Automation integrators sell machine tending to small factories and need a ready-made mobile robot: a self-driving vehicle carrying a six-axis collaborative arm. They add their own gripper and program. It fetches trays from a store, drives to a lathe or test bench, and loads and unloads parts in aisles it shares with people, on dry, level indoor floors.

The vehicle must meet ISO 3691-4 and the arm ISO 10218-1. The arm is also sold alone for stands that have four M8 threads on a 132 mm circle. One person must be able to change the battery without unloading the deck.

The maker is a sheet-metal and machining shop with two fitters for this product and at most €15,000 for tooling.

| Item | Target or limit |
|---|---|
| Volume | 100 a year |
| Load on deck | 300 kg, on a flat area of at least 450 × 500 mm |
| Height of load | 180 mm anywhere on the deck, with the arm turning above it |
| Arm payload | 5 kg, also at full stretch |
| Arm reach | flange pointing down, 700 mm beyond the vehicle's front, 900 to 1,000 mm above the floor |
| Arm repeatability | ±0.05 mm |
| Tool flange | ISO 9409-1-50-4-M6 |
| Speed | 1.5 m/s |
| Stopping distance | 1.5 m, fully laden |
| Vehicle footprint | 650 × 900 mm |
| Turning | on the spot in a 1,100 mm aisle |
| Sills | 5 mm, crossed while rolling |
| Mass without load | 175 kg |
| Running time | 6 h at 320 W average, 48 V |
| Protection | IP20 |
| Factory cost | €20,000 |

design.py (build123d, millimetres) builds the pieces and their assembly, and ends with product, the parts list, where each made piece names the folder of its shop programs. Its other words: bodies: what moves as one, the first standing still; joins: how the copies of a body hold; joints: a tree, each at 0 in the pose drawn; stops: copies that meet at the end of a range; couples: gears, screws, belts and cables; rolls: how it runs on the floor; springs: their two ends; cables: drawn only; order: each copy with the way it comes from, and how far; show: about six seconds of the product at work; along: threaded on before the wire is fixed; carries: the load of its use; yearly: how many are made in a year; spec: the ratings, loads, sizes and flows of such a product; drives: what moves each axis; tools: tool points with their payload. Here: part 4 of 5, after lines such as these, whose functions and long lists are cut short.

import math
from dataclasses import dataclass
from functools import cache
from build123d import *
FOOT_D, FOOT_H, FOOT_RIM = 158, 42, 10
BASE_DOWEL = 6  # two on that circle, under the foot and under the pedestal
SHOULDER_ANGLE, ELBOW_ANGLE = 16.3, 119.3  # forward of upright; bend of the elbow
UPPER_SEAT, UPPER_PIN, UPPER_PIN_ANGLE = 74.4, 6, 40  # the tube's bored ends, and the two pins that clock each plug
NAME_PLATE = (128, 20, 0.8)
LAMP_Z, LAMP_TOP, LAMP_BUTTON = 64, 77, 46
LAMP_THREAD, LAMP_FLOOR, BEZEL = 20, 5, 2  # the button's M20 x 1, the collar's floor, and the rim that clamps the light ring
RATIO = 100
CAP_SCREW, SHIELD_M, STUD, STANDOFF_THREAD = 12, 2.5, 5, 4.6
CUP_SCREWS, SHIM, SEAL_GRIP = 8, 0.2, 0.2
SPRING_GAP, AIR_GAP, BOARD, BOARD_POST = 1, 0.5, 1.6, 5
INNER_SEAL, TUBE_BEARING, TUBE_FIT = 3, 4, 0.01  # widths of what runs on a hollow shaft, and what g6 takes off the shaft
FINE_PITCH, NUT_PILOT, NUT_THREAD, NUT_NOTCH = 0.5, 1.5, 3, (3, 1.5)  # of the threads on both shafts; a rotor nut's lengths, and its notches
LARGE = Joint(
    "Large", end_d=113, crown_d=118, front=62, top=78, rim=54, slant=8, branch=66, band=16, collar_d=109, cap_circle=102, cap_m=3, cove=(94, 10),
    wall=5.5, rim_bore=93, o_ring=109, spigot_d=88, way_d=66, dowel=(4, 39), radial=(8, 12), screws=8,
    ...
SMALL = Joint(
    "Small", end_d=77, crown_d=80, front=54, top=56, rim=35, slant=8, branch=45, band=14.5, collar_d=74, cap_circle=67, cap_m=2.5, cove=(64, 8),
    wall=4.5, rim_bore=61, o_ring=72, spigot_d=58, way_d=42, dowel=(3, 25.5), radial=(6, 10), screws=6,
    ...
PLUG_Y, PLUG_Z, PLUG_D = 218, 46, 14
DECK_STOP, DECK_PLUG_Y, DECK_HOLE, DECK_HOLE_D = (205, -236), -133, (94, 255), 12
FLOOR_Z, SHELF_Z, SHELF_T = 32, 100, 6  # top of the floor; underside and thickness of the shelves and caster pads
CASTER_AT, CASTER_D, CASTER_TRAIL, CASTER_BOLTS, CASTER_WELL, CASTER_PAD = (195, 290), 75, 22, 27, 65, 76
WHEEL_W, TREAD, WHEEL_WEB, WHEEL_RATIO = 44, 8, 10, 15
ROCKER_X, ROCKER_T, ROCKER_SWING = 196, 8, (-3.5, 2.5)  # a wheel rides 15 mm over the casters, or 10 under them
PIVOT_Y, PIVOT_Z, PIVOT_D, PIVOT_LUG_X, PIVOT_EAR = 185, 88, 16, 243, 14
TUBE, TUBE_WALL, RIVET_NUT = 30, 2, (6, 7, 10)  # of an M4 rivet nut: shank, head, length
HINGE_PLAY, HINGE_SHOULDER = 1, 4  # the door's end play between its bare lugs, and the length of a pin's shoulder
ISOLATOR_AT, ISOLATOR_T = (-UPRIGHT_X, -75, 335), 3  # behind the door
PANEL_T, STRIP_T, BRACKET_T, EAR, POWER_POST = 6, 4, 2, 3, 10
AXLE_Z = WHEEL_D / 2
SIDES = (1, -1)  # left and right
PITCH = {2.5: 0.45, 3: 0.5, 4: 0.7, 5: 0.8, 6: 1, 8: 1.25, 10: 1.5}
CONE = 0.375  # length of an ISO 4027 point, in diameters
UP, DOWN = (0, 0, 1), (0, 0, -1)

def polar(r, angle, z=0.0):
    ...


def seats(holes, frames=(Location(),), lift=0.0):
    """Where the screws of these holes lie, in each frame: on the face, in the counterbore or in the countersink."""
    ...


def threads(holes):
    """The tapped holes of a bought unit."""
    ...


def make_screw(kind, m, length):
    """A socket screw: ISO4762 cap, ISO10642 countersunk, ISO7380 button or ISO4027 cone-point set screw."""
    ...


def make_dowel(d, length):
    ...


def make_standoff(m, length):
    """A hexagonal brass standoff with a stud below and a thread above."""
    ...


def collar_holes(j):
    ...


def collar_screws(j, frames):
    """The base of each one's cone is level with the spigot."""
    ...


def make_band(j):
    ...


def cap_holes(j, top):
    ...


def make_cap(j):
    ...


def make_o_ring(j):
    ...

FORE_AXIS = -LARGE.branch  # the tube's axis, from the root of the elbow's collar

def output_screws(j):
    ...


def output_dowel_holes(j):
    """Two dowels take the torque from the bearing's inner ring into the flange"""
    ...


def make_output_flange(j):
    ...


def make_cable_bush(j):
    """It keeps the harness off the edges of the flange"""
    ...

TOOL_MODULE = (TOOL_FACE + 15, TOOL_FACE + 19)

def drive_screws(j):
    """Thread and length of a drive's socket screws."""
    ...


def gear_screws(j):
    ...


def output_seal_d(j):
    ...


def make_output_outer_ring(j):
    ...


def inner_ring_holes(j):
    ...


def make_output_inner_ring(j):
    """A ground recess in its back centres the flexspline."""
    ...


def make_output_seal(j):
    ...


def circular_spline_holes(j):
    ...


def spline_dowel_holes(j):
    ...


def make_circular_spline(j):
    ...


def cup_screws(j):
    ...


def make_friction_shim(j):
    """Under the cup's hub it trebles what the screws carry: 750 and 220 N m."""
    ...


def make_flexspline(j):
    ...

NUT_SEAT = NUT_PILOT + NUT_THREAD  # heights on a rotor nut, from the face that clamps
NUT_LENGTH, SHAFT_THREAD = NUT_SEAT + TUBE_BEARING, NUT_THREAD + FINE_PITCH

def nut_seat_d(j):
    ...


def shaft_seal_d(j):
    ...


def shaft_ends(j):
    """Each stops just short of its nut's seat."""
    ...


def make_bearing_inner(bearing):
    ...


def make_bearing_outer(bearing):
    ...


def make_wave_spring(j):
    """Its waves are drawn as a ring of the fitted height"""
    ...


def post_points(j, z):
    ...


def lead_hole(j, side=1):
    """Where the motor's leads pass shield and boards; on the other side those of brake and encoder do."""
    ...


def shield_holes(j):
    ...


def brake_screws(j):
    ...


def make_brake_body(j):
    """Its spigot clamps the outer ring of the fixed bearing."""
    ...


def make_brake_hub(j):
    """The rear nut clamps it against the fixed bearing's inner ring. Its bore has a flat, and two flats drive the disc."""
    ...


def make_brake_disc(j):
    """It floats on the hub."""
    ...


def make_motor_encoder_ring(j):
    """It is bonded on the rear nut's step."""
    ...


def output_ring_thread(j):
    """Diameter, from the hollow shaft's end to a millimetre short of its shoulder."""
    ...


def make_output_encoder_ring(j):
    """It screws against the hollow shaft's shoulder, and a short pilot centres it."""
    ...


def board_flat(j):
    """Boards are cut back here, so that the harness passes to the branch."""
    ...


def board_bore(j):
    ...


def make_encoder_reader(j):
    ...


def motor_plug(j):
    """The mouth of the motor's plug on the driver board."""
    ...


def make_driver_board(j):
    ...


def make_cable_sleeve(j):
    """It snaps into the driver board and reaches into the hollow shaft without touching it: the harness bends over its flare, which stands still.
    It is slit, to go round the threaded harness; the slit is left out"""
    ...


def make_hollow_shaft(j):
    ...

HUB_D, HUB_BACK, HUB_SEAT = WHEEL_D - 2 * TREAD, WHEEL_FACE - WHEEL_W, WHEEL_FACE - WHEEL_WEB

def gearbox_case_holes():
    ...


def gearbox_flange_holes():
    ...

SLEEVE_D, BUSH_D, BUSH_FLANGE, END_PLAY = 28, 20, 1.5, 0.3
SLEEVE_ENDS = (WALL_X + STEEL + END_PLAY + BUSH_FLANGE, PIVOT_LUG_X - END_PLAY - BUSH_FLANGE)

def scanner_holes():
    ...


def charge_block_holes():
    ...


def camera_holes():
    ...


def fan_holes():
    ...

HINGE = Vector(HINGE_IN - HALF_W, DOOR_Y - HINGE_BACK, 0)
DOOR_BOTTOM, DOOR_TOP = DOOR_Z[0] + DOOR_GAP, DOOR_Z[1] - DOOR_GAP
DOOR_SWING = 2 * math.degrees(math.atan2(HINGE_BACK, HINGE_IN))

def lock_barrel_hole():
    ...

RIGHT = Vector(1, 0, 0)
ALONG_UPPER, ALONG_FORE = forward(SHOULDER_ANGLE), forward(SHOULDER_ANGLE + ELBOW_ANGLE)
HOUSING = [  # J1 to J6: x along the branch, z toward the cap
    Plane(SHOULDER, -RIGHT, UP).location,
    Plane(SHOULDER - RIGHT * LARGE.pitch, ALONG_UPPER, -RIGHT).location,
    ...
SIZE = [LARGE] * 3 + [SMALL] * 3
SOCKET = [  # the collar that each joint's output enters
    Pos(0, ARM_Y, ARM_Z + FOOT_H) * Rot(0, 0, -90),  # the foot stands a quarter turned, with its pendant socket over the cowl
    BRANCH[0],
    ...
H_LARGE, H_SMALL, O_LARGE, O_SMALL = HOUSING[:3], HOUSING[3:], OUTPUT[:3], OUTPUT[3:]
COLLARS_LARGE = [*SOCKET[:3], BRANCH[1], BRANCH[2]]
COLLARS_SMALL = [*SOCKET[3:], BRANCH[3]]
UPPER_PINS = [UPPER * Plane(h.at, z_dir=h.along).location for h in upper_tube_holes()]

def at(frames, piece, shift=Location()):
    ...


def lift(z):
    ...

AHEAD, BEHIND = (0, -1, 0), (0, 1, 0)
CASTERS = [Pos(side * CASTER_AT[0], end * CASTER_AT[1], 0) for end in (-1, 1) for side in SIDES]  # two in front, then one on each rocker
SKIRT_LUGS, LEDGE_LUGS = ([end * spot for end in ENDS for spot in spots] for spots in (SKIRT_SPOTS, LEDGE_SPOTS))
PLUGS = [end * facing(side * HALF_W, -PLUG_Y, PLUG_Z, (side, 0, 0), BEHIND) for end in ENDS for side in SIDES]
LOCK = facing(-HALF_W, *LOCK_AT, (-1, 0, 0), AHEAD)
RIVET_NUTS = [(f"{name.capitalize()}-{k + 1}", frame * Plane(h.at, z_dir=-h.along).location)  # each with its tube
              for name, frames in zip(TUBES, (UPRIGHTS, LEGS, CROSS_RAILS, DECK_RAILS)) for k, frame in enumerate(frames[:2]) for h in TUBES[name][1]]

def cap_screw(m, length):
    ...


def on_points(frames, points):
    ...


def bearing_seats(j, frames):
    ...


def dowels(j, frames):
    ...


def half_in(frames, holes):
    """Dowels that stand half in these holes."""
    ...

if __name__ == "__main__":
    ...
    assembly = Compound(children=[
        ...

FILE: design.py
        *at(H_SMALL, make_circular_spline(SMALL)),  # Small circular spline
        *at(H_SMALL, make_output_outer_ring(SMALL)),  # Small output outer ring
        *at(H_SMALL, make_output_seal(SMALL)),  # Small output seal
        *at(H_SMALL, make_brake_body(SMALL)),  # Small brake body
        *at(H_SMALL, make_brake_disc(SMALL)),  # Small brake disc
        *at(H_SMALL, make_brake_hub(SMALL)),  # Small brake hub
        *at(H_SMALL, make_motor_encoder_ring(SMALL)),  # Small motor encoder ring
        *at(bearing_seats(SMALL, H_SMALL), make_bearing_inner(SMALL.bearing)),  # Small bearing inner ring
        *at(bearing_seats(SMALL, H_SMALL), make_bearing_outer(SMALL.bearing)),  # Small bearing outer ring
        *at(H_SMALL, make_wave_spring(SMALL), lift(SMALL.spring_z)),  # Small wave spring
        *at(H_SMALL, make_encoder_reader(SMALL), lift(SMALL.reader_z)),  # Small encoder reader
        *at(H_SMALL, make_driver_board(SMALL), lift(SMALL.board_z)),  # Small driver board
        *at(H_SMALL, make_cable_sleeve(SMALL)),  # Small cable sleeve
        *at(O_SMALL, make_output_inner_ring(SMALL)),  # Small output inner ring
        *at(O_SMALL, make_flexspline(SMALL)),  # Small flexspline
        *at(O_SMALL, make_friction_shim(SMALL)),  # Small friction shim
        *at(O_SMALL, make_hollow_shaft(SMALL)),  # Small hollow shaft
        *at(O_SMALL, make_output_encoder_ring(SMALL)),  # Small output encoder ring
        *at(SOCKET[3:], make_output_flange(SMALL)),  # Small output flange
        *at(SOCKET[3:], make_cable_bush(SMALL)),  # Small cable bush
        *at(H_SMALL[:2], make_cap(SMALL)),  # Small cap
        *at(H_SMALL, make_o_ring(SMALL), SMALL.rim_plane.location * lift(0.6)),  # Small cap seal
        *at(COLLARS_SMALL, make_band(SMALL)),  # Small band
        *at(dowels(SMALL, COLLARS_SMALL), make_dowel(SMALL.dowel[0], 2 * SMALL.dowel[0])),  # Small dowel
        *at(half_in(H_SMALL, spline_dowel_holes(SMALL)), make_dowel(SMALL.gear_dowel, 2 * SMALL.gear_dowel)),  # Small gear dowel
        *at(half_in(O_SMALL, output_dowel_holes(SMALL)), make_dowel(SMALL.out_dowel[0], 2 * SMALL.out_dowel[0])),  # Small output dowel
        *at(collar_screws(SMALL, COLLARS_SMALL), make_screw("ISO4027", *SMALL.radial)),  # Small collar screw
        *at(seats(gear_screws(SMALL), H_SMALL), cap_screw(*drive_screws(SMALL)["gear"])),  # Small gear screw
        *at(seats(shield_holes(SMALL)["can"], H_SMALL), cap_screw(*drive_screws(SMALL)["can"])),  # Small can screw
        *at(seats(cup_screws(SMALL), O_SMALL), cap_screw(*drive_screws(SMALL)["cup"])),  # Small cup screw
        *at(seats(output_screws(SMALL), SOCKET[3:]), cap_screw(*drive_screws(SMALL)["output"])),  # Small output screw
        *at(seats(shield_holes(SMALL)["screws"], H_SMALL), cap_screw(*drive_screws(SMALL)["shield"])),  # Small shield screw
        *at(seats(brake_screws(SMALL), H_SMALL), cap_screw(*drive_screws(SMALL)["brake"])),  # Small brake screw

        *at(seats(cap_holes(SMALL, SMALL.top), H_SMALL), cap_screw(*drive_screws(SMALL)["cap"])),  # Small cap screw
        *at(on_points(H_SMALL, post_points(SMALL, SMALL.board_z + BOARD)), cap_screw(*drive_screws(SMALL)["board"])),  # Small board screw
        *at(on_points(H_SMALL, post_points(SMALL, SMALL.brake_z)), make_standoff(SMALL.post_m, SMALL.reader_z - SMALL.brake_z)),  # Small reader standoff
        *at(on_points(H_SMALL, post_points(SMALL, SMALL.reader_z + BOARD)), make_standoff(SMALL.post_m, BOARD_POST)),  # Small board standoff
    ])


# ---------------------------------------------------------------- The pieces: what they are made of, or bought as
BLUE, PURPLE, SILVER = "#7b9fd6 paint", "#9c3a78 paint", "#c9cacc paint"
AL, CAST, SHEET, PLATE, BAR = "aluminium 6061-T6", "aluminium A356", "steel DC01", "mild steel S235", "free-cutting steel 11SMnPb30"


def made(material, finish, *names, **more):
    return {name: {"folder": name.lower().replace(" ", "_"), "material": material, "finish": finish, **more} for name in names}


def bought(name, finish, grams, material="steel C45", **more):
    return {"bought": name, "finish": finish, "material": material, "grams": grams, **more}


def standard(kind, m, length, finish="blackened steel"):
    return {"bought": f"{kind} M{m:g}x{length:g}", "finish": finish}


def thread(male, d, pitch, z0, z1):
    return {"male": male, "d": d, "pitch": pitch, "from": [0, 0, z0], "to": [0, 0, z1]}


def standoff(m, length):
    return bought(f"hexagon standoff M{m:g} x {length:g}, male and female", "brass", round(0.02 * m * m * length, 1), "brass C360",
                  threads=[thread(True, m, PITCH[m], 0, -STUD), thread(False, m, PITCH[m], length, length - STANDOFF_THREAD)])


def joint_pieces(j, gear, motor, brake, grams):
    bore, outside, *_ = j.bearing
    reducer, ball = f"strain wave reducer {gear}-{RATIO}, hollow cup type", {25: "BEARING 6805", 17: "BEARING 6803"}[bore]
    roller, encoder = f"crossed roller bearing {j.tube[0]} x {j.flange_d}, flanged, for {gear}", f"magnetic encoder ring {j.brake[0] - 8} mm, 20 bit"
    weight = dict(zip(("spline", "cup", "generator", "outer", "inner", "stator", "rotor", "brake", "disc", "hub", "ring"), grams))
    thin = f"thin-section ball bearing {'ET2418' if j is LARGE else '6701'} ZZ, {j.tube[0]} x {nut_seat_d(j)} x {TUBE_BEARING}"
    (m, length), (size, top, end) = j.radial, output_ring_thread(j)
    pieces = {
        "circular spline": bought(reducer, "steel", weight["spline"], threads=threads(circular_spline_holes(j))),
        "flexspline": bought(reducer, "steel", weight["cup"]),
        "wave generator": bought(reducer, "steel", weight["generator"]),
        "friction shim": bought(f"diamond-coated friction shim for {gear}", "steel", 0.5 + (j is LARGE), "spring steel"),
        "output outer ring": bought(roller, "steel", weight["outer"], "bearing steel 100Cr6"),
        "output inner ring": bought(roller, "steel", weight["inner"], "bearing steel 100Cr6", threads=threads(inner_ring_holes(j))),
        "output seal": bought(f"radial lip seal {j.race_d} x {output_seal_d(j)} x {j.seal}", "black rubber", j.seal * 2, "rubber NBR"),
        "shaft seal": bought(f"radial lip seal {bore} x {shaft_seal_d(j)} x {j.seal}", "black rubber", j.seal - 1, "rubber NBR"),
        "inner seal": bought(f"radial lip seal {j.tube[0]} x {nut_seat_d(j)} x {INNER_SEAL}", "black rubber", j.seal - 2.5, "rubber NBR"),
        "tube bearing outer ring": bought(thin, "steel", 2 + (j is LARGE), "bearing steel 100Cr6"),
        "tube bearing inner ring": bought(thin, "steel", 1 + 0.5 * (j is LARGE), "bearing steel 100Cr6"),
        "stator": bought(motor, "copper", weight["stator"]),
        "rotor": bought(motor, "steel", weight["rotor"]),
        "bearing inner ring": {"bought": ball},
        "bearing outer ring": {"bought": ball},
        "wave spring": bought(f"wave spring washer for a {outside} mm bearing, free height 2.5", "steel", 1, "spring steel"),
        "brake body": bought(brake, "blackened steel", weight["brake"]),
        "brake disc": bought(brake, "steel", weight["disc"]),
        "brake hub": bought(f"driving hub for a brake disc, bore {j.nut[0]} with a flat", "steel", weight["hub"]),
        "motor encoder ring": bought(f"{encoder}, bore {j.nut[2]:g}", "dark grey plastic", weight["ring"]),
        "output encoder ring": bought(f"{encoder}, on a hub M{size} x {FINE_PITCH}", "dark grey plastic", weight["ring"] + 1, threads=[thread(False, size, FINE_PITCH, top, end)]),
        "encoder reader": bought(f"read head for two encoder rings of {j.brake[0] - 8} mm, two opposed sensors for each, SPI, 3.3 V 0.2 W", "#1c3f8a plastic", weight["ring"], "PC"),
        "lead bush": bought(f"open grommet for a notch of {j.notch} mm", "white plastic", 0.1, "PA6"),
        "cable bush": bought(f"cable bush {j.tube[1]} x {j.tube[1] + 2}", "white plastic", 0.2, "PA6"),
        "cable sleeve": bought(f"slit snap-in cable sleeve with a flared mouth, for a {board_bore(j)} mm hole", "black plastic", 0.5 + 1.5 * (j is LARGE), "TPE"),
        "cap seal": {"bought": f"ORING {j.o_ring}x1.5"},
        "dowel": {"bought": f"ISO2338 {j.dowel[0]}x{2 * j.dowel[0]}"},
        "gear dowel": {"bought": f"ISO2338 {j.gear_dowel}x{2 * j.gear_dowel}"},
        "output dowel": {"bought": f"ISO2338 {j.out_dowel[0]}x{2 * j.out_dowel[0]}"},
        "collar screw": bought(f"set screw ISO 4027 M{m} x {length}, cone point", "blackened steel", round(0.004 * m * m * length, 1), threads=[thread(True, m, PITCH[m], 0, CONE * m - length)]),
        "reader standoff": standoff(j.post_m, j.reader_z - j.brake_z),
        "board standoff": standoff(j.post_m, BOARD_POST),
        **{f"{name} screw": standard("ISO4762", *size) for name, size in drive_screws(j).items() if name != "cap"},
        "cap screw": bought(f"sealing socket screw M{j.cap_m:g} x {CAP_SCREW}, with an O-ring under its head", "blackened steel", 1, threads=[thread(True, j.cap_m, PITCH[j.cap_m], 0, -CAP_SCREW)]),
    }
    own = lambda *names: [f"{j.name} {name}" for name in names]
    return {
        **{f"{j.name} {name}": piece for name, piece in pieces.items()},
        **made(CAST, PURPLE, *own("housing")),
        **made(AL, "aluminium", *own("cap", "motor can", "shield", "output flange")),
        **made("alloy steel 42CrMo4", "steel", *own("rotor shaft"), threads=[thread(True, j.nut[0], FINE_PITCH, z, z + way * SHAFT_THREAD) for z, way in zip(shaft_ends(j), (1, -1))]),
        **made(BAR, "blackened steel", *own("rotor nut"), threads=[thread(False, j.nut[0], FINE_PITCH, NUT_SEAT, NUT_PILOT)]),
        **made("stainless steel 304", "stainless steel", *own("hollow shaft")),
        **made("silicone", "#d4d5d7 plastic", *own("band")),
        **made("FR4", "green", *own("driver board")),
    }


CASTER = f"swivel caster {CASTER_D} mm, polyurethane, 150 kg"
WHEEL_MOTOR = "servo motor 48 V 750 W 2.4 Nm 3000 rpm, with safety encoder, power-off brake 24 V, and a latching hand release with its two-channel safety switch"
GEARBOX = f"planetary wheel gearbox {WHEEL_RATIO}:1, 100 Nm"
SCANNER = "safety laser scanner 270 degrees, 30 m, switchable sets of protective fields to 3 m, measuring error up to 100 mm, two OSSD outputs, 24 V 4 W, Ethernet"
STOP = "emergency stop button 22 mm, two break contacts"
ISOLATOR = "battery isolator switch 58 V 100 A, with key"
CAM_LOCK = "cam lock 19 mm with key barrel"
PIECES = {
    **made(PLATE, "dark grey paint", "Floor", "Side wall", "Rear side wall", "Bridge", "Bulkhead", "Rear bulkhead", "Gusset", "Front shelf", "Rear shelf", "Pivot lug", "Skirt lug",
           "Rocker", "Caster pad", "Spring lug", "Pivot sleeve", "Tip foot", "Frame foot", "Upright", "Leg", "Cross rail", "Deck rail", "Pedestal seat", "Tie plate", "Isolator plate"),
    **made(PLATE, "zinc steel", "Spring cap"),
    **made("spring steel", "blackened steel", "Traction spring"),
    **made(BAR, "zinc steel", "Post", "Stop pin"),
    **made("stainless steel 303", "stainless steel", "Pivot pin"),
    **made(AL, "aluminium", "Sensor panel", "Equipment panel", "Pedestal tube", "Pedestal end", "Upper arm end", "Upper arm tube", "Lamp collar", "Tool flange"),
    **made(CAST, SILVER, "Foot", "Forearm"),
    **made(AL, "#3a3a3c paint", "Wheel hub"),
    **made("TPU", "#2c2c2e plastic", "Tyre"),
    **made("aluminium 5052-H32", "aluminium", "Scanner bracket"),
    **made(SHEET, BLUE, "Front skirt", "Rear skirt", "Seam strip", "Neck wall", "Cabinet wrap", "Cabinet back", "Cowl", "Deck", "Door", "Door stop", "Hood bracket"),
    **made(PLATE, BLUE, "Hinge lug", "Ledge lug"),
    **made(AL, BLUE, "Ledge", "Top plate"),
    **made("acrylic", "#10c8f5 plastic", "Corner lens"),
    **made("acrylic", "#14f01e plastic", "Light ring"),
    **made("acetal (POM)", "black plastic", "Stop guard"),
    **made("FR4", "green", "Power board"),
    "Caster plate": bought(CASTER, "zinc steel", 210),
    "Caster fork": bought(CASTER, "zinc steel", 280),
    "Caster wheel": bought(CASTER, "#2c2c2e plastic", 200, "PA6"),
    "Pivot bush": bought(f"flanged plain bearing bush {PIVOT_D} x {BUSH_D} x 16", "bronze", 17, "sintered bronze"),
    "Wheel motor": bought(WHEEL_MOTOR, "black paint", 2500),
    "Brake lever": bought(WHEEL_MOTOR, "#d8283c paint", 60),
    "Lever switch": bought(WHEEL_MOTOR, "yellow plastic", 10, "PA6"),
    "Wheel rotor": bought(WHEEL_MOTOR, "steel", 800),
    "Gearbox case": bought(GEARBOX, "dark grey paint", 1800, threads=threads(gearbox_case_holes())),
    "Gearbox sun": bought(GEARBOX, "steel", 170),
    "Gearbox flange": bought(GEARBOX, "blackened steel", 1300, threads=threads(gearbox_flange_holes())),
    "Battery": bought("LiFePO4 battery 48 V 40 Ah 80 A, with two handles, protection board, thermistor and a fused charge port that is dead until a charger answers", "black paint", 19000),
    "Wheel drive": bought("servo drive 48 V 20 A, 60 A peak, CANopen, with a ramped stop input, safe torque off and brake output", "black paint", 550, AL),
    "Contactor": bought("two-pole DC contactor 48 V 100 A with mirror contact, precharge and fused outlets, coil 24 V 2 W", "black plastic", 350, "PA6-GF30"),
    "Arm contactor": bought("DC contactor 48 V 100 A with mirror contact, coil 24 V 2 W", "black plastic", 190, "PA6-GF30"),
    "Charging contactor": bought("two-pole DC contactor 58 V 30 A with mirror contact, coil 24 V 2 W", "black plastic", 120, "PA6-GF30"),
    "Main fuse": bought("fuse 80 A 58 V in its holder", "black plastic", 90, "PA6-GF30"),
    "Brake resistor": bought("braking resistor 5 ohm 100 W", "aluminium", 160, AL),
    "Scanner": bought(SCANNER, "aluminium", 110, AL, threads=threads(scanner_holes())),
    "Scanner head": bought(SCANNER, "black plastic", 70, "PC"),
    "Skirt plug": bought(f"rubber blanking plug {PLUG_D} mm", "black rubber", 1, "rubber EPDM"),
    "Deck plug": bought("rubber blanking plug 22 mm", "grey rubber", 3, "rubber EPDM"),
    "Small deck plug": bought(f"rubber blanking plug {DECK_HOLE_D} mm", "grey rubber", 1, "rubber EPDM"),
    "Bumper": bought("safety switching edge 20 mm with end caps, self-adhesive", "#38383a rubber", 260, "rubber EPDM"),
    # Buttons, the isolator's key, the brakes' levers and the fan move as sold; they have no joints here
    "Stop button": bought(STOP, "#d8283c plastic", 22, "PA6", threads=[thread(True, 22, 1, 0, -16)]),
    "Stop contacts": bought(STOP, "black plastic", 35, "PA6", threads=[thread(False, 22, 1, 0, -14.5)]),
    "Push button": bought("push button 12 mm, 24 V 2 A", "white plastic", 8, "PC", threads=[thread(True, 12, 0.75, 0, -18)]),
    "Button nut": bought("panel nut M12 x 0.75", "steel", 3, threads=[thread(False, 12, 0.75, 0, -4)]),
    "Service port": bought("panel socket 22 mm, Ethernet or USB", "#2a2a2a plastic", 14, "PA6", threads=[thread(True, 22, 1, 0, -16)]),
    "Charging socket": bought("charging socket 22 mm, 58 V 20 A", "#2a2a2a plastic", 20, "PA6", threads=[thread(True, 22, 1, 0, -16)]),
    "Isolator": bought(ISOLATOR, "black plastic", 90, "PA6", threads=[thread(True, 22, 1, 8, -ISOLATOR_T)]),
    "Isolator key": bought(ISOLATOR, "#d8283c plastic", 5, "PA6"),
    "Port nut": bought("panel nut M22 x 1", "steel", 6, threads=[thread(False, 22, 1, 0, -4)]),
    "Charging contacts": bought("docking contact plate, two poles, 58 V 30 A", "brass", 190, "PA6-GF30", threads=threads(charge_block_holes())),
    "LED strip": bought("LED strip 24 V 1 W, blue, self-adhesive", "white plastic", 4, "PC"),
    "Depth camera": bought("depth camera 165 mm, USB 5 V 2.5 W", "#1c1d22 plastic", 210, "ABS", threads=threads(camera_holes())),
    "Speaker": bought("loudspeaker 120 mm, 8 ohm 10 W", "black plastic", 330, "ABS"),
    "Arm controller": bought("six-axis arm controller 48 V, 30 A, 60 A peak, with safe stop inputs and standstill outputs, a logic supply of its own and a fused brake rail", "dark grey paint", 1100, AL),
    "Navigation controller": bought("laser navigation controller with inertial sensor and audio output, 24 V 20 W", "black paint", 1400, AL),
    "Converter": bought("DC-DC converter 48 V to 24 V 8 A", "aluminium", 420, AL),
    "Router": bought("Wi-Fi client and Ethernet switch 24 V 6 W", "grey paint", 280, AL),
    "Antenna": bought("flat Wi-Fi antenna 52 mm for a metal panel, stud M12, with its lead", "black plastic", 40, "ABS", threads=[thread(True, 12, 0.75, 0, -12)]),
    "Safety controller": bought("programmable safety controller, two channels, with speed monitor for two encoders, field set outputs for two scanners, and delayed 6 A contacts with read-back, 24 V 8 W",
                                "yellow plastic", 450, "PA6"),
    "Fan": bought("fan 92 mm 24 V 2 W", "black plastic", 95, "PBT-GF30", threads=threads(fan_holes())),
    "Fan guard": bought("finger guard for a 92 mm fan", "chrome", 18),
    "Power board standoff": standoff(3, POWER_POST),
    "Rivet nut": bought("blind rivet nut M4, knurled, with a small countersunk head", "zinc steel", 1, threads=[thread(False, 4, PITCH[4], 0, -RIVET_NUT[2])]),
    "Stay eye": bought("end eye of a wire rope stay, 1.5 mm", "stainless steel", 1, "stainless steel 304"),
    "Hinge pin": bought(f"shoulder screw 5 x {HINGE_SHOULDER}, M4", "stainless steel", 2, "stainless steel 304", threads=[thread(True, 4, 0.7, 0, -5)]),
    "Lock body": bought(CAM_LOCK, "chrome", 26, "zinc", threads=[thread(True, 19, 1, 0, -14)]),
    "Lock barrel": bought(CAM_LOCK, "chrome", 19, "zinc", threads=threads([lock_barrel_hole()])),
    "Lock nut": bought("panel nut M19 x 1", "steel", 5, threads=[thread(False, 19, 1, 0, -4)]),
    "Lock cam": bought("cranked lock cam 44 mm, with bevelled tip", "zinc steel", 14),
    "Lock washer": {"bought": "ISO7089 M4"},
    "Service socket": bought("sealed pendant socket 16 mm with cap", "stainless steel", 110, "zinc", threads=[thread(True, 16, 1.5, 0, -14)]),
    "Tool socket": bought("M8 socket, 8 poles, 24 V 0.8 A", "stainless steel", 6, "brass C360", threads=[thread(True, 8, 1, 0, -16)]),
    "Tool module": bought("potted CAN input and output module, 48 V to 24 V 0.8 A", "black plastic", 9, "PC"),
    "Pause button": bought("flat push button 50 mm with LED ring, 12 V 1 W", "#303032 plastic", 24, "PC", threads=[thread(True, LAMP_THREAD, 1, LAMP_Z + 2, LAMP_Z - LAMP_FLOOR - 1)]),
    "Name plate": bought(f"blank name plate {NAME_PLATE[0]} x {NAME_PLATE[1]}, self-adhesive", "#a9aaad paint", 5, AL),
    "Upper arm pin": {"bought": f"ISO2338 {UPPER_PIN}x{2 * UPPER_PIN}"},
    "Base dowel": {"bought": f"ISO2338 {BASE_DOWEL}x{2 * BASE_DOWEL}"},
    # Every screw is set with medium thread locker
    **{name: standard("ISO4762", *size) for name, size in {
        "Caster screw": (6, 10), "Bridge screw": (5, 10), "Pivot screw": (8, 20), "Motor screw": (6, 25), "Wheel rim screw": (4, 12), "Wheel hub screw": (5, 12), "Stop pin screw": (8, 20),
        "Battery screw": (5, 8), "Floor unit screw": (4, 8), "Post screw": (8, 20), "Scanner screw": (3, 8), "Scanner bracket screw": (5, 8),
        "Lens screw": (3, 16), "Ledge screw": (3, 8), "Neck screw": (4, 8), "Frame bolt": (8, 16), "Pedestal bolt": (8, 25), "Camera screw": (4, 12), "Sensor panel screw": (4, 12), "Spring screw": (8, 25), "Speaker screw": (4, 8),
        "Panel screw": (4, 12), "Panel unit screw": (4, 8), "Power board screw": (3, 5), "Hood screw": (5, 12), "Lock screw": (4, 8)}.items()},
    "Foot bolt": standard("ISO4762", 8, 25, "zinc steel"),
    **{name: standard("ISO7380", 4, length) for name, length in {"Skirt screw": 6, "Seam screw": 6, "Stay screw": 6, "Charger screw": 10, "Fan screw": 10}.items()},
    "Spring post screw": standard("ISO7380", 8, 16),
    "Top plate screw": standard("ISO10642", 8, 25),
    "Deck screw": standard("ISO10642", 4, 10, BLUE),
    **joint_pieces(LARGE, "CSG-25", "frameless motor 76 x 25, 48 V 580 W 1.85 Nm 3000 rpm", "spring-applied brake 58 mm, 2 Nm, 48 V 5 W", (640, 85, 190, 460, 510, 505, 158, 120, 14, 12, 14)),
    **joint_pieces(SMALL, "CSG-17", "frameless motor 50 x 14, 48 V 140 W 0.45 Nm 3000 rpm", "spring-applied brake 42 mm, 0.6 Nm, 48 V 3 W", (240, 35, 62, 165, 180, 130, 34, 52, 6, 5, 7)),
}


# ---------------------------------------------------------------- Bodies, joins and the order of assembly
def copies(name, count=1, group=0):
    """The names of a piece's copies, in runs of count."""
    return [f"{name}-{group * count + k + 1}" for k in range(count)]


def put(names, way=None, travel=60):
    names = [names] if isinstance(names, str) else list(names)
    return {"put": names, "from": [round(v, 6) for v in Vector(way)], "travel": travel} if way is not None else {"put": names}


def guide(names, *moves):
    return {"put": list(names), "path": [list(move) for move in moves]}


def group(name, *steps):
    return {"group": name, "steps": list(steps)}


def joined(names, to, how):
    return [[name, to, how] for name in names]


def way(frame, direction=UP):
    return Plane(frame).from_local_coords(direction) - frame.position


def point(frame, *local):
    return [round(v, 2) for v in Plane(frame).from_local_coords(local)]


def collar(j, k):
    """The dowel, screws and band of a collar, counted within its size."""
    return copies(f"{j.name} dowel", 1, k) + copies(f"{j.name} collar screw", j.screws, k) + copies(f"{j.name} band", 1, k)


def close_collar(j, k):
    frame = (COLLARS_LARGE if j is LARGE else COLLARS_SMALL)[k]
    _, *screws, band = collar(j, k)
    return [*(put(name, way(frame, -h.along), 25) for name, h in zip(screws, collar_holes(j))), {"put": [band], "in_place": "opened"}]  # the band is stretched over the joint


def drive(axis):
    """One joint module: its copies on the housing's side, on the rotor and on the output, its joins, and how it is built."""
    j, k, frame = SIZE[axis], axis % 3, HOUSING[axis]
    several = lambda name, count: copies(f"{j.name} {name}", count, k)
    one = lambda name: several(name, 1)[0]
    back, front, tag = way(frame), -way(frame), f"J{axis + 1}"
    inner, outer, nuts = several("bearing inner ring", 2), several("bearing outer ring", 2), several("rotor nut", 2)
    screws = {name: several(f"{name} screw", count) for name, count in
              {"gear": j.screws, "can": 4, "cup": CUP_SCREWS, "output": j.screws, "shield": 4, "brake": 3, "cap": 3, "board": 3}.items()}
    cap = ["Lamp collar-1", "Light ring-1", "Pause button-1"] if axis == 5 else [one("cap")]
    gear_dowels, output_dowels = several("gear dowel", 2), several("output dowel", 2)
    fixed = [*map(one, ("housing", "motor can", "stator", "shaft seal", "shield", "lead bush", "circular spline", "output outer ring", "output seal", "brake body", "wave spring", "encoder reader", "driver board", "cable sleeve", "cap seal")),
             *outer, *cap, *gear_dowels, *several("reader standoff", 3), *several("board standoff", 3), *(s for name in ("gear", "can", "shield", "brake", "cap", "board") for s in screws[name])]
    rotor = [*map(one, ("rotor", "rotor shaft", "wave generator", "inner seal", "tube bearing outer ring", "brake hub", "brake disc", "motor encoder ring")), *inner, *nuts]
    output = [*map(one, ("output inner ring", "friction shim", "flexspline", "hollow shaft", "tube bearing inner ring", "output encoder ring", "output flange", "cable bush")), *screws["cup"], *screws["output"], *output_dowels, *collar(j, k)]
    joins = [[one(a), one(b), how] for a, b, how in (
        ("stator", "motor can", "glue"), ("rotor", "rotor shaft", "glue"), ("hollow shaft", "output inner ring", "press"),
        ("shaft seal", "motor can", "press"), ("output seal", "output outer ring", "press"), ("cable sleeve", "driver board", "snap"),
        ("dowel", "output flange", "press"), ("lead bush", "shield", "glue"), ("cable bush", "output flange", "glue"))]
    joins += [[one("inner seal"), nuts[0], "press"], [one("tube bearing outer ring"), nuts[1], "press"], [one("motor encoder ring"), nuts[1], "glue"]]
    joins += joined(inner, one("rotor shaft"), "press") + joined(gear_dowels, one("circular spline"), "press") + joined(output_dowels, one("output inner ring"), "press")
    steps = [
        # The gear first: the round cup meets the circular spline's teeth in plain view
        put([one("output outer ring"), one("output inner ring")]), put([one("output seal"), *output_dowels], front, 15), put(one("hollow shaft"), front, 140),
        put(one("friction shim"), back, 130), put(one("flexspline"), back, 130), put(screws["cup"], back), put(one("circular spline"), back, 130), put(gear_dowels, back, 15),
        put(one("output flange"), front, 20), put(screws["output"], front, 30), put([one("dowel"), one("cable bush")], front, 15),
        group(f"{tag} motor", put(one("motor can")), put(one("stator"), back), put(one("shaft seal"), front, 15), put(one("wave spring"), back),
              group(f"{tag} rotor", put(one("rotor shaft")), put(one("rotor"), back), put([inner[0], outer[0]], front)),
              put(f"@{tag} rotor", back, 100), put(one("shield"), back), put([*screws["shield"], one("lead bush")], back, 25), put([inner[1], outer[1]], back, 30),
              put(one("brake hub"), back, 30), put([one("brake body"), one("brake disc")], back, 30), put(screws["brake"], back, 30),
              # Each nut stands on the press's anvil to take its bearing or seal, and is screwed on afterwards
              group(f"{tag} rear nut", put(nuts[1]), put([one("tube bearing inner ring"), one("tube bearing outer ring")], back, 20)), put(f"@{tag} rear nut", back, 20),
              put(one("wave generator"), front, 30), group(f"{tag} front nut", put(nuts[0]), put(one("inner seal"), front, 15)), put(f"@{tag} front nut", front, 20),
              put(one("motor encoder ring"), back, 20)),
        # The wave generator goes in last, turning slowly with the brake fed, while the tube's bearing slides onto the hollow shaft
        put(f"@{tag} motor", back, 110), put(screws["can"], back, 70),
        put(several("reader standoff", 3), back, 30), put(one("encoder reader"), back, 20), put(one("output encoder ring"), back, 20), put(several("board standoff", 3), back, 20),
        put(one("driver board"), back, 20), put(screws["board"], back, 20), put(one("housing"), back, 150), put(screws["gear"], front, 50),
    ]
    close = [put(one("cable sleeve"), back, 25), put(one("cap seal"), back, 40), put(cap[0], back, 40), put(screws["cap"], back, 40), *(put(name, back, 25) for name in cap[1:])]
    return {"fixed": fixed, "rotor": rotor, "output": output, "joins": joins, "build": group(tag, *steps), "close": close}


J1, J2, J3, J4, J5, J6 = MODULES = [drive(axis) for axis in range(6)]
AXES = ["base", "shoulder", "elbow", "wrist 1", "wrist 2", "wrist 3"]
LINKS = ["vehicle", "shoulder link", "upper arm", "forearm", "wrist 1 link", "wrist 2 link", "tool"]
HANDS = ["left", "right"]
ROCKERS = copies("Rocker", 2)
SHELVES, BULKHEADS, SIDE_WALLS = ["Front shelf-1", "Rear shelf-1"], ["Bulkhead-1", "Rear bulkhead-1"], [copies("Side wall", 2), copies("Rear side wall", 2)]
ABOVE, BELOW = Vector(UP), Vector(DOWN)

BODIES = {
    "vehicle": ["Floor-1", *J1["output"]],
    "shoulder link": J1["fixed"] + J2["output"],
    "upper arm": J2["fixed"] + J3["fixed"] + ["Upper arm tube-1", "Name plate-1", *copies("Upper arm end", 2), *copies("Upper arm pin", 4), *collar(LARGE, 3), *collar(LARGE, 4)],
    "forearm": J3["output"] + J4["fixed"] + ["Forearm-1", *collar(SMALL, 3)],
    "wrist 1 link": J4["output"] + J5["fixed"],
    "wrist 2 link": J5["output"] + J6["fixed"],
    "tool": J6["output"] + ["Tool flange-1", "Tool module-1", "Tool socket-1"],
    **{f"{name} rotor": module["rotor"] for name, module in zip(AXES, MODULES)},
    "door": ["Door-1", "Lock body-1", "Lock nut-1", "Hinge lug-4", "Stay eye-2", "Stay screw-2"],
    "lock": ["Lock barrel-1", "Lock cam-1", "Lock washer-1", "Lock screw-1"],
}
for k, hand in enumerate(HANDS):
    BODIES[f"{hand} rocker"] = [ROCKERS[k], f"Pivot sleeve-{k + 1}", f"Spring lug-{k + 1}", f"Wheel motor-{k + 1}", f"Brake lever-{k + 1}", f"Lever switch-{k + 1}", f"Gearbox case-{k + 1}", *copies("Pivot bush", 2, k),
                                *copies("Motor screw", 4, k), f"Stop pin-{k + 1}", f"Stop pin screw-{k + 1}", f"Caster pad-{k + 1}", f"Caster plate-{k + 3}", *copies("Caster screw", 4, k + 2)]
    BODIES[f"{hand} wheel"] = [f"Gearbox flange-{k + 1}", f"Wheel hub-{k + 1}", f"Tyre-{k + 1}", *copies("Wheel rim screw", 12, k), *copies("Wheel hub screw", 4, k)]
    BODIES[f"{hand} wheel rotor"] = [f"Wheel rotor-{k + 1}", f"Gearbox sun-{k + 1}"]
for k in range(1, 5):
    BODIES[f"caster fork {k}"], BODIES[f"caster wheel {k}"] = [f"Caster fork-{k}"], [f"Caster wheel-{k}"]


JOINS = [
    # MIG fillet welds: chassis, rockers and frame
    *joined(sum(SIDE_WALLS, BULKHEADS) + copies("Gusset", 4) + copies("Pivot lug", 2) + copies("Skirt lug", 8) + copies("Tip foot", 2), "Floor-1", "weld"),
    *(join for k in range(2) for join in joined([BULKHEADS[k], *copies("Gusset", 2, k)], SHELVES[k], "weld") + joined(SIDE_WALLS[k], BULKHEADS[k], "weld")),
    *joined(copies("Pivot lug", 2), BULKHEADS[1], "weld"),
    *(join for k in range(2) for join in joined([f"Pivot sleeve-{k + 1}", f"Caster pad-{k + 1}", f"Spring lug-{k + 1}"], ROCKERS[k], "weld")),
    *joined([*copies("Upright", 4), *copies("Leg", 4), "Isolator plate-1"], "Frame foot-1", "weld"), *joined(copies("Leg", 4) + copies("Tie plate", 2), "Pedestal seat-1", "weld"),
    *(join for k in range(2) for join in joined(copies("Upright", 4)[k::2] + copies("Deck rail", 2), f"Cross rail-{k + 1}", "weld")), *joined(copies("Tie plate", 2), "Cross rail-1", "weld"),
    # TIG welds, ground flush where they show: pedestal, hood and skirts
    *joined(copies("Pedestal end", 2), "Pedestal tube-1", "weld"), *joined(copies("Seam strip", 2) + copies("Ledge lug", 4), "Front skirt-1", "weld"), *joined(copies("Ledge lug", 4, 1), "Rear skirt-1", "weld"),
    *joined(["Cabinet back-1", "Cowl-1", "Door stop-1", *copies("Hood bracket", 2), *copies("Hinge lug", 3)], "Cabinet wrap-1", "weld"),
    *joined(copies("Hood bracket", 2, 1), "Cabinet back-1", "weld"), ["Hinge lug-4", "Door-1", "weld"],
    *([f"Rivet nut-{k + 1}", tube, "crimp"] for k, (tube, _) in enumerate(RIVET_NUTS)),
    *(join for k in range(2) for join in joined(copies("Pivot bush", 2, k), f"Pivot sleeve-{k + 1}", "press")),
    *([f"Tyre-{k}", f"Wheel hub-{k}", "overmould"] for k in (1, 2)),
    ["Bumper-1", "Front skirt-1", "glue"], ["Bumper-2", "Rear skirt-1", "glue"],
    *([f"LED strip-{k}", f"Corner lens-{k}", "glue"] for k in range(1, 5)),
    *joined(copies("Skirt plug", 2), "Front skirt-1", "snap"), *joined(copies("Skirt plug", 2, 1), "Rear skirt-1", "snap"), *joined(["Deck plug-1", *copies("Small deck plug", 2)], "Deck-1", "snap"),
    *joined(copies("Upper arm end", 2), "Upper arm tube-1", "glue"),
    *(join for k in range(2) for join in joined(copies("Upper arm pin", 2, k), f"Upper arm end-{k + 1}", "press") + joined(copies("Base dowel", 2, k), f"Pedestal end-{k + 1}", "press")),
    ["Name plate-1", "Upper arm tube-1", "glue"], ["Tool module-1", "Tool flange-1", "glue"],
    ["Large dowel-4", "Upper arm end-1", "press"], ["Large dowel-5", "Upper arm end-2", "press"], ["Small dowel-4", "Forearm-1", "press"],
    *(join for module in MODULES for join in module["joins"]),
]


def wheel_drive(k):
    out, n = RIGHT * SIDES[k], k + 1
    return [
        group(f"{HANDS[k]} drive", put(ROCKERS[k]), put(f"Caster pad-{n}", BELOW, 30), put([f"Pivot sleeve-{n}", f"Spring lug-{n}"], out), put(f"Pivot bush-{2 * k + 1}", -out, 25), put(f"Pivot bush-{2 * k + 2}", out, 25),
              put([f"Gearbox case-{n}", f"Gearbox sun-{n}", f"Gearbox flange-{n}"], out, 20), put([f"Wheel motor-{n}", f"Wheel rotor-{n}", f"Brake lever-{n}", f"Lever switch-{n}"], -out, 50), put(copies("Motor screw", 4, k), -out, 30)),
        put(f"@{HANDS[k]} drive", ABOVE, 150), put(f"Pivot pin-{n}", out, 90), put(f"Pivot screw-{n}", -out, 25),
        put(f"Stop pin-{n}", -out, 25), put(f"Stop pin screw-{n}", out, 25),
        put(f"Post-{n + 4}", ABOVE, 70), put(f"Spring post screw-{n}", BELOW, 20), put(f"Traction spring-{n}", ABOVE, 90), put(f"Spring cap-{n}", ABOVE, 30), put(f"Spring screw-{n}", ABOVE, 30),
        put(f"Bridge-{n}", ABOVE, 40), put(copies("Bridge screw", 6, k), out, 15),
        group(f"{HANDS[k]} wheel", put(f"Wheel hub-{n}"), put(f"Tyre-{n}", out)),
        put(f"@{HANDS[k]} wheel", out), put(copies("Wheel rim screw", 12, k) + copies("Wheel hub screw", 4, k), out, 20),
    ]


def scanner(k):
    """It slides in on its bracket, and out again under the top plate, where a bent key has 120 mm over the bracket's screws."""
    n, name = k + 1, ("front", "rear")[k]
    return [group(f"{name} scanner", put([f"Scanner-{n}", f"Scanner head-{n}"]), put(f"Scanner bracket-{n}", BELOW, 20), put(copies("Scanner screw", 2, k), BELOW, 15)),
            put(f"@{name} scanner", BEHIND if k else AHEAD, 120), put(copies("Scanner bracket screw", 2, k), ABOVE, 15)]


def cover(k):
    """Skirt, ledge and neck wall of the front or the rear."""
    out, n, name = Vector(BEHIND if k else AHEAD), k + 1, ("front", "rear")[k]
    fittings = [
        [put("Front skirt-1"), put("Seam strip-1", -RIGHT, 20), put("Seam strip-2", RIGHT, 20), put("Stop guard-1", out, 20), put(["Stop button-1", *copies("Push button", 2), *copies("Service port", 2)], out, 35),
         put(["Stop contacts-1", *copies("Button nut", 2), *copies("Port nut", 2)], -out, 30)],
        [put("Rear skirt-1"), put("Charging socket-1", out, 50), put(["Port nut-3", "Charging contacts-1"], -out, 50), put(copies("Charger screw", 2), out, 20)],
    ][k]
    plugs = [put(plug, way(frame), 10) for plug, frame in zip(copies("Skirt plug", 2, k), PLUGS[2 * k:])]
    screws = [put(screw, -way(frame), 15) for screw, frame in zip(copies("Skirt screw", 4, k), SKIRT_LUGS[4 * k:])]
    ledge = group(f"{name} ledge", put(f"Ledge-{n}"), put(copies("Corner lens", 2, k), BELOW, 20), put(copies("Lens screw", 4, k), BELOW, 20), put(copies("LED strip", 2, k), BELOW, 20),
                  put(f"Neck wall-{n}", ABOVE, 20), put(copies("Neck screw", 4, k), ABOVE, 15))
    return [group(f"{name} cover", fittings[0], put(copies("Ledge lug", 4, k), ABOVE, 20), *fittings[1:], *plugs, put(f"Bumper-{n}", out, 160),
                  ledge, put(f"@{name} ledge", ABOVE, 90), put(copies("Ledge screw", 4, k), BELOW, 15)),
            put(f"@{name} cover", out, 420), *screws]


ORDER = [
    put("Floor-1"), put(copies("Tip foot", 2), BELOW, 20), put(BULKHEADS + copies("Skirt lug", 8), ABOVE, 20), put(sum(SIDE_WALLS, []) + copies("Gusset", 4) + copies("Pivot lug", 2), ABOVE, 80), put(SHELVES, ABOVE, 20),
    *wheel_drive(0), *wheel_drive(1),
    *(put([f"Caster plate-{k}", f"Caster fork-{k}", f"Caster wheel-{k}"], BELOW, 90) for k in range(1, 5)), put(copies("Caster screw", 16), BELOW, 12),
    put(["Battery-1", *copies("Wheel drive", 2), "Contactor-1", "Main fuse-1", "Brake resistor-1", "Charging contactor-1"], ABOVE, 160), put(copies("Battery screw", 4) + copies("Floor unit screw", 12), ABOVE, 15),
    put(copies("Post", 4), ABOVE, 20), put(copies("Post screw", 4), BELOW, 25), *scanner(0), *scanner(1),
    put("Top plate-1", ABOVE, 20), put(copies("Top plate screw", 4), ABOVE, 30),
    group("frame", put("Frame foot-1"), put([*copies("Upright", 4), *copies("Leg", 4), "Isolator plate-1"], ABOVE, 20), put("Pedestal seat-1", ABOVE, 20), put(copies("Tie plate", 2), ABOVE, 20),
          put(copies("Cross rail", 2), ABOVE, 40), put(copies("Deck rail", 2), ABOVE, 40),
          put(copies("Rivet nut", 4), RIGHT, 15), put(copies("Rivet nut", 4, 1), AHEAD, 15), put(copies("Rivet nut", len(RIVET_NUTS))[8:], ABOVE, 15),
          group("pedestal", put("Pedestal tube-1"), put("Pedestal end-1", BELOW, 20), put("Pedestal end-2", ABOVE, 20), put(copies("Base dowel", 2), BELOW, 15), put(copies("Base dowel", 2, 1), ABOVE, 15)),
          put("@pedestal", ABOVE, 100), put(copies("Pedestal bolt", 4), BELOW, 30)),
    put("@frame", ABOVE, 20), put(copies("Frame bolt", 8), ABOVE, 20),
    put("Isolator-1", RIGHT, 30), put("Port nut-4", -RIGHT, 20), put("Isolator key-1", -RIGHT, 20),
    put("Sensor panel-1", AHEAD), put(copies("Sensor panel screw", 4) + copies("Depth camera", 2), AHEAD, 20), put("Speaker-1", BEHIND), put(copies("Camera screw", 4) + copies("Speaker screw", 4), BEHIND, 20),
    group("equipment", put("Equipment panel-1"), put(["Arm controller-1", "Navigation controller-1", "Converter-1", "Router-1", "Safety controller-1", "Arm contactor-1", *copies("Power board standoff", 4)], -RIGHT, 20),
          put(copies("Panel unit screw", 16), -RIGHT, 15), put("Power board-1", -RIGHT, 20), put(copies("Power board screw", 4), -RIGHT, 15)),
    put("@equipment", RIGHT, 80), put(copies("Panel screw", 4), RIGHT, 20),
    group("hood", put("Cabinet wrap-1"), put("Cabinet back-1", BEHIND, 20), put("Cowl-1", ABOVE, 70), put(copies("Hood bracket", 4), BELOW, 40), guide([*copies("Hinge lug", 3), "Door stop-1"], (50, 0, 0), (0, 0, -380)),
          guide(["Stay eye-1"], (60, 0, 0), (0, 0, -370)), guide(["Stay screw-1"], (0, 0, 12), (60, 0, 0), (0, 0, -380)),
          group("door", put("Door-1"), put("Hinge lug-4", RIGHT, 20), put("Stay eye-2", RIGHT, 20), guide(["Stay screw-2"], (0, 0, 10), (30, 0, 0))),
          put("@door", -RIGHT, 30), guide(["Hinge pin-1"], (0, 0, 15), (60, 0, 0), (0, 0, -120)), guide(["Hinge pin-2"], (0, 0, -15), (60, 0, 0), (0, 0, 120)),
          put(["Lock body-1", "Lock barrel-1"], -RIGHT, 30),
          *(guide([name], (50, 0, 0), (0, 0, -240)) for name in ("Lock nut-1", "Lock cam-1", "Lock washer-1", "Lock screw-1")),
          put(["Stop button-2", "Stop button-3"], ABOVE, 25), put(["Stop contacts-2", "Stop contacts-3"], BELOW, 25), put("Antenna-1", BEHIND, 20), put(["Fan-1", "Button nut-3"], AHEAD, 20), put(copies("Fan screw", 4), BEHIND, 15),
          put("Fan guard-1", AHEAD, 20), put(copies("Fan screw", 4, 1), AHEAD, 15)),
    put("@hood", ABOVE, 570), put(copies("Hood screw", 4), ABOVE, 420),
    put("Deck-1", ABOVE, 20), put(["Deck plug-1", *copies("Small deck plug", 2), *copies("Deck screw", 6)], ABOVE, 20),
    put("Foot-1", ABOVE, 20), put(copies("Foot bolt", 4), ABOVE, 40), put("Service socket-1", RIGHT, 25),
    J1["build"], put("@J1", ABOVE, 30), *close_collar(LARGE, 0),
    J2["build"], put("@J2", -RIGHT, 30), *close_collar(LARGE, 1),
    group("upper arm", put("Upper arm tube-1"), put("Upper arm end-1", -ALONG_UPPER, 40), put("Upper arm end-2", ALONG_UPPER, 40), put("Large dowel-4", -ALONG_UPPER, 15), put("Large dowel-5", ALONG_UPPER, 15),
          *(put(pin, -way(frame), 20) for pin, frame in zip(copies("Upper arm pin", 4), UPPER_PINS)), put("Name plate-1", -RIGHT, 10)),
    put("@upper arm", ALONG_UPPER, 30), *close_collar(LARGE, 3),
    J3["build"], put("@J3", ALONG_UPPER, 30), *close_collar(LARGE, 4),
    put("Forearm-1", RIGHT, 30), *close_collar(LARGE, 2), put("Small dowel-4", ALONG_FORE, 15),
    J4["build"], put("@J4", ALONG_FORE, 30), *close_collar(SMALL, 3),
    J5["build"], put("@J5", -RIGHT, 30), *close_collar(SMALL, 0),
    J6["build"], put("@J6", BELOW, 30), *close_collar(SMALL, 1),
    group("flange", put("Tool flange-1"), put("Tool module-1", -RIGHT, 45), put("Tool socket-1", way(SOCKET[5], BEHIND), 25)), put("@flange", RIGHT, 30), *close_collar(SMALL, 2),
    # The harness is threaded as the modules are joined, and plugged in under the open caps
    *(step for module in MODULES for step in module["close"]),
    # The covers go on last, and so come off first
    *cover(0), *cover(1), put("Seam screw-1", RIGHT, 15), put("Seam screw-2", -RIGHT, 15),
]

# ---------------------------------------------------------------- Joints and drives
WRIST_ANGLE = 180 - SHOULDER_ANGLE - ELBOW_ANGLE
# The arm's own ranges. The controller keeps it off the cabinet and off itself
RANGES = [(-360, 360), *((round(-175 - bend, 1), round(175 - bend, 1)) for bend in (SHOULDER_ANGLE, ELBOW_ANGLE, WRIST_ANGLE)), (-360, 360), (-360, 360)]
SENSES = [ABOVE, RIGHT, RIGHT, RIGHT, ABOVE, RIGHT]
JOINTS, COUPLES, DRIVES, ENDS_OF_TRAVEL = [], [], [], []


def hinge(name, on, moves, at, axis, **more):
    return {"name": name, "type": "hinge", "on": on, "moves": moves, "at": [round(v, 3) for v in at], "axis": list(axis), **more}


for k, (name, j) in enumerate(zip(AXES, SIZE)):
    rides = k < 2  # the housings of J1 and J2 turn with the link that they drive
    centre, copy = point(HOUSING[k], 0, 0, j.ring_z), lambda piece: f"{j.name} {piece}-{k % 3 + 1}"
    JOINTS += [hinge(name, LINKS[k], LINKS[k + 1], centre, SENSES[k], range=list(RANGES[k])), hinge(f"{name} rotor", LINKS[k + rides], f"{name} rotor", HOUSING[k].position, SENSES[k])]
    COUPLES.append({"follows": f"{name} rotor", "drive": name, "ratio": RATIO if rides else -RATIO, "between": [copy("wave generator"), copy("flexspline")], "unit": True})
    # 1.85 and 0.45 N m at the motors, 100:1, 77% and 70%; the peaks are the gears' limits
    DRIVES.append({"joint": name, "by": [copy("stator"), copy("rotor")], "rated": 140 if j is LARGE else 31, "peak": 204 if j is LARGE else 70, "speed": 180, "brake": True})
for k, (hand, side) in enumerate(zip(HANDS, SIDES)):
    rocker, wheel, n = f"{hand} rocker", f"{hand} wheel", k + 1
    JOINTS += [hinge(rocker, "vehicle", rocker, (side * sum(SLEEVE_ENDS) / 2, PIVOT_Y, PIVOT_Z), RIGHT, range=list(ROCKER_SWING), holds_by="load"),
               hinge(wheel, rocker, wheel, (side * HUB_SEAT, 0, AXLE_Z), RIGHT), hinge(f"{wheel} rotor", rocker, f"{wheel} rotor", (side * ROCKER_X, 0, AXLE_Z), RIGHT)]
    COUPLES.append({"follows": f"{wheel} rotor", "drive": wheel, "ratio": WHEEL_RATIO, "between": [f"Gearbox sun-{n}", f"Gearbox flange-{n}"], "unit": True})
    # 2.4 and 7.2 N m at the motor, 15:1, 90%; 1.5 m/s is 2,600 rpm
    DRIVES.append({"joint": wheel, "by": [f"Wheel motor-{n}", f"Wheel rotor-{n}"], "rated": 32, "peak": 95, "speed": round(math.degrees(1500 / AXLE_Z)), "brake": True})
    ENDS_OF_TRAVEL += [{"joint": rocker, "at": end, "between": [f"Stop pin-{n}", f"Side wall-{n}"]} for end in ROCKER_SWING]
for k, (frame, carrier) in enumerate(zip(CASTERS, ["vehicle", "vehicle", "left rocker", "right rocker"]), 1):
    JOINTS += [hinge(f"caster swivel {k}", carrier, f"caster fork {k}", point(frame, 0, 0, SHELF_Z - 10), UP),
               hinge(f"caster wheel {k}", f"caster fork {k}", f"caster wheel {k}", point(frame, 0, CASTER_TRAIL, CASTER_D / 2), RIGHT)]
JOINTS += [hinge("door", "vehicle", "door", HINGE + ABOVE * DOOR_BOTTOM, DOWN, range=[0, round(DOOR_SWING, 1)], after={"lock": 90}),
           hinge("lock", "door", "lock", LOCK.position, RIGHT, range=[0, 90], holds_by=["Lock barrel-1", "Lock body-1"])]
# The wire stay comes taut as the door reaches the wrap, and takes the hand's force; the stop names the wrap
ENDS_OF_TRAVEL += [{"joint": "door", "at": 0, "between": ["Door-1", "Door stop-1"]}, {"joint": "door", "at": round(DOOR_SWING, 1), "between": ["Door-1", "Cabinet wrap-1"]}]


# ---------------------------------------------------------------- Cables
BEND = 3.4  # radius of a cable's bends, in diameters

def cable(d, colour, *runs):
    """runs: (body, corner, corner, ...). Each corner is rounded."""
    stations = [(body, Vector(p)) for body, *corners in runs for p in corners]
    ways = [(b - a).normalized() for (_, a), (_, b) in zip(stations, stations[1:])]
    through = []
    for (body, p), a, b in zip(stations, ways[:1] + ways, ways + ways[-1:]):
        half = math.radians(a.get_angle(b)) / 2
        if half < 0.01:
            through.append((body, p, b))
        else:
            leg, middle = BEND * d * math.tan(half), p + (b - a).normalized() * (BEND * d * (1 / math.cos(half) - 1))
            through += [(body, p - a * leg, a), *[(body, middle, (a + b).normalized())] * (half > 0.4), (body, p + b * leg, b)]
    return {"d": d, "finish": f"{colour} rubber", "through": [[body, [round(v, 3) for v in p], [round(v, 4) for v in along]] for body, p, along in through]}


def pair(lead):
    """A lead as its two cores, out and back, side by side."""
    core, cores = lead["d"] / 2, ([], [])
    last = Vector(lead["through"][0][2])
    across = last.cross(Vector(1, 1, 1)).normalized()
    for body, p, along in lead["through"]:
        if (pivot := last.cross(Vector(along))).length > 1e-3:
            across = across.rotate(Axis((0, 0, 0), pivot), last.get_angle(Vector(along)))
        last = Vector(along)
        for side, through in zip(SIDES, cores):
            through.append([body, [round(v, 3) for v in Vector(p) + across * (0.53 * core * side)], along])
    return [{**lead, "d": core, "through": through} for through in cores]


def steps(start, *moves):
    """Corners from a start: each move takes one coordinate to a value, such as ("z", 270), or is the next corner."""
    corners = [Vector(start)]
    for move in moves:
        corners.append(move if isinstance(move, Vector) else Vector(*(move[1] if axis == move[0] else v for axis, v in zip("xyz", corners[-1]))))
    return corners


def wire(d, colour, start, *moves):
    return cable(d, colour, ("vehicle", *steps(start, *moves)))


def plug_height(j, d):
    return j.board_z + BOARD + d / 2 + 0.9


# The harness is a row of five: 48 V and 0 V twice, each pair in a plug that passes the hollow shafts, and between them the lead of logic, brake and bus.
# In a hollow shaft the four cores lie round that lead. A full turn twists them between the sleeve and the link beyond, and takes up under 1 mm of the slack loop there
SIGNAL_D, SIGNAL_PLUG, CORE_GAP = 2, 12.2, 0.15
CORES = {-2: "red", -1: "black", 0: "grey", 1: "red", 2: "black"}
BUNDLE = {-2: -85, -1: -160, 1: 160, 2: 85}  # where each core lies round the lead
# Red meets 48 V at both ends: pin 2 of an XT30, which is marked +, and pin 1 of a Pico-Lock. So the forearm's row lies the other way round,
# and in J1, J2, J4 and J5 the two cores of each pair change places beside the motor
FOREARM_STRETCH, CROSSED, PARTNER = 3, (0, 1, 3, 4), {-2: -1, -1: -2, 0: 0, 1: 2, 2: 1}


def core(size, k):
    """Diameter of a lead of the harness, and its place in the row."""
    return (size.core, math.copysign((SIGNAL_D - size.core) / 2, k) + k * (size.core + CORE_GAP)) if k else (SIGNAL_D, 0)


def power_plug_y(j, between):
    """The middle of a power plug, with so much room between the two."""
    return (between + j.plug[1]) / 2


def contact_y(j, k, between):
    return k and math.copysign(power_plug_y(j, between) + (abs(k) - 1.5) * j.plug[0], k)


def signal_plugs(j):
    """The mouths of a board's two signal plugs, which stand back to back: toward the shaft and toward the branch."""
    return board_bore(j) / 2 + 1, board_flat(j) - 1


def in_bundle(size, k, z):
    return tuple(polar(size.bundle[0] / 2, BUNDLE[k], z)) if k else (0, 0, z)


def by_shaft(axis, size, k):
    """From a board over its sleeve into the hollow shaft, and on into the link behind the joint's output."""
    j, d = SIZE[axis], core(size, k)[0]
    own, other, h = LINKS[axis + (axis < 2)], LINKS[axis + (axis >= 2)], plug_height(j, d)
    mouth = -j.plug[2] if k else signal_plugs(j)[0]
    return [(own, HOUSING[axis], [(mouth, contact_y(j, k, 0), h), in_bundle(size, k, h), in_bundle(size, k, j.board_z - j.tube[1])]), (other, HOUSING[axis], [in_bundle(size, k, j.race_z - 4)])]


def by_branch(axis, size, k):
    """From a board over its flat, down beside the motor, through a slack loop and out through the branch."""
    j, (d, y), contact = SIZE[axis], core(size, k), PARTNER[k] if axis in CROSSED else k
    h, wide, mouth = plug_height(j, d), contact_y(j, contact, SIGNAL_PLUG), j.plug[3] if k else signal_plugs(j)[1]
    near, far, window = j.rim_bore / 2 - d / 2 - 0.6, j.pilot_d / 2 + d, j.end_d / 2 - j.wall
    lane, top, bottom = core(size, contact)[1], j.brake_z - d, -j.branch / 8
    out, step = far + (d + CORE_GAP) * (abs(k) == 2), (top - bottom) / 4.5
    crossing = [(out, lane, top - step), (out, y, top - 2 * step), (far, y, top - 3 * step)] * (contact != k)
    return [(LINKS[axis + (axis < 2)], HOUSING[axis], [(mouth, wide, h), (math.sqrt(near**2 - wide**2), wide, h), (math.sqrt(near**2 - lane**2), lane, window + 0.7 * d),
                                                       (far, lane, top), *crossing, (far, y, bottom), (j.branch + 1, y, 0)])]


def back(legs):
    return [(body, frame, corners[::-1]) for body, frame, corners in legs[::-1]]


def stretch(number, k):
    """The legs of one lead from the arm controller (0) or from a joint (1 to 6) to the next: body, frame, corners in that frame."""
    size = SIZE[min(number, 5)]
    y = core(size, k)[1]
    if number == 0:
        return back(by_shaft(0, size, k) + [("vehicle", Pos(SOCKET[0].position), [(0, y, -FOOT_H)])])  # the row isn't turned with the foot
    leave = (by_branch if number < 3 else by_shaft)(number - 1, size, k)
    if number == 6:
        x, y, _ = in_bundle(size, k, 0)
        return leave + [("tool", SOCKET[5], [(x, y, 2), (x - 11, y, -9), (x - 11, y, TOOL_MODULE[1])])]
    forearm = [("forearm", HOUSING[2], [(0, y, -LARGE.front - LARGE.band)]), ("forearm", SOCKET[2], [(0, y, -25), (35, y, FORE_AXIS)])] * (number == FOREARM_STRETCH)
    return leave + forearm + back((by_shaft if number == 1 else by_branch)(number, size, k))


def harness(number, lanes=CORES):
    wires = []
    for k in lanes:
        (d, y), legs = core(SIZE[min(number, 5)], k), stretch(number, k)
        runs, across = [] if number else arm_feed(y), way(legs[0][1], BEHIND)
        for body, frame, corners in legs:
            side = math.copysign(1, way(frame, BEHIND).dot(across) + 0.01)
            across = way(frame, BEHIND) * side
            runs.append((body, *(Plane(frame).from_local_coords((x, side * y, z)) for x, y, z in corners)))
        wires.append(cable(d, CORES[-k if number == FOREARM_STRETCH else k], *runs))
    return wires


BRAKE_PLUG, ENCODER_PLUG = Vector(8, -5.5), Vector(8, 2.5)  # their mouths, from the notch of a board
LAMP_PLUG = Vector(-21.5, -8)


def joint_leads(axis):
    """The three cores of the motor and the leads of brake and encoder, to the joint's own board."""
    j, body, place = SIZE[axis], LINKS[axis + (axis < 2)], Plane(HOUSING[axis]).from_local_coords
    motor, notch, top = lead_hole(j), lead_hole(j, -1), j.board_z + BOARD
    along, beside = (Vector(UP).cross(p.normalized()) for p in (motor, notch))
    leads = [(j.core, "orange", motor - along * k * (j.core + 0.2), j.stack_z + j.stack + 3, 2 * j.core, motor_plug(j) + Vector(0, k * j.motor_plug[1])) for k in (-1, 0, 1)]
    leads += [(1.2, "red", notch + beside * 1.2, j.brake_z + j.brake[1] - 2, 2.4, notch + BRAKE_PLUG), (1, "white", notch - beside * 1.2, j.reader_z + BOARD / 2, 2, notch + ENCODER_PLUG)]
    return [cable(d, colour, (body, *map(place, (at + ABOVE * z, at + ABOVE * (top + rise), end + ABOVE * (top + rise))))) for d, colour, at, z, rise, end in leads]
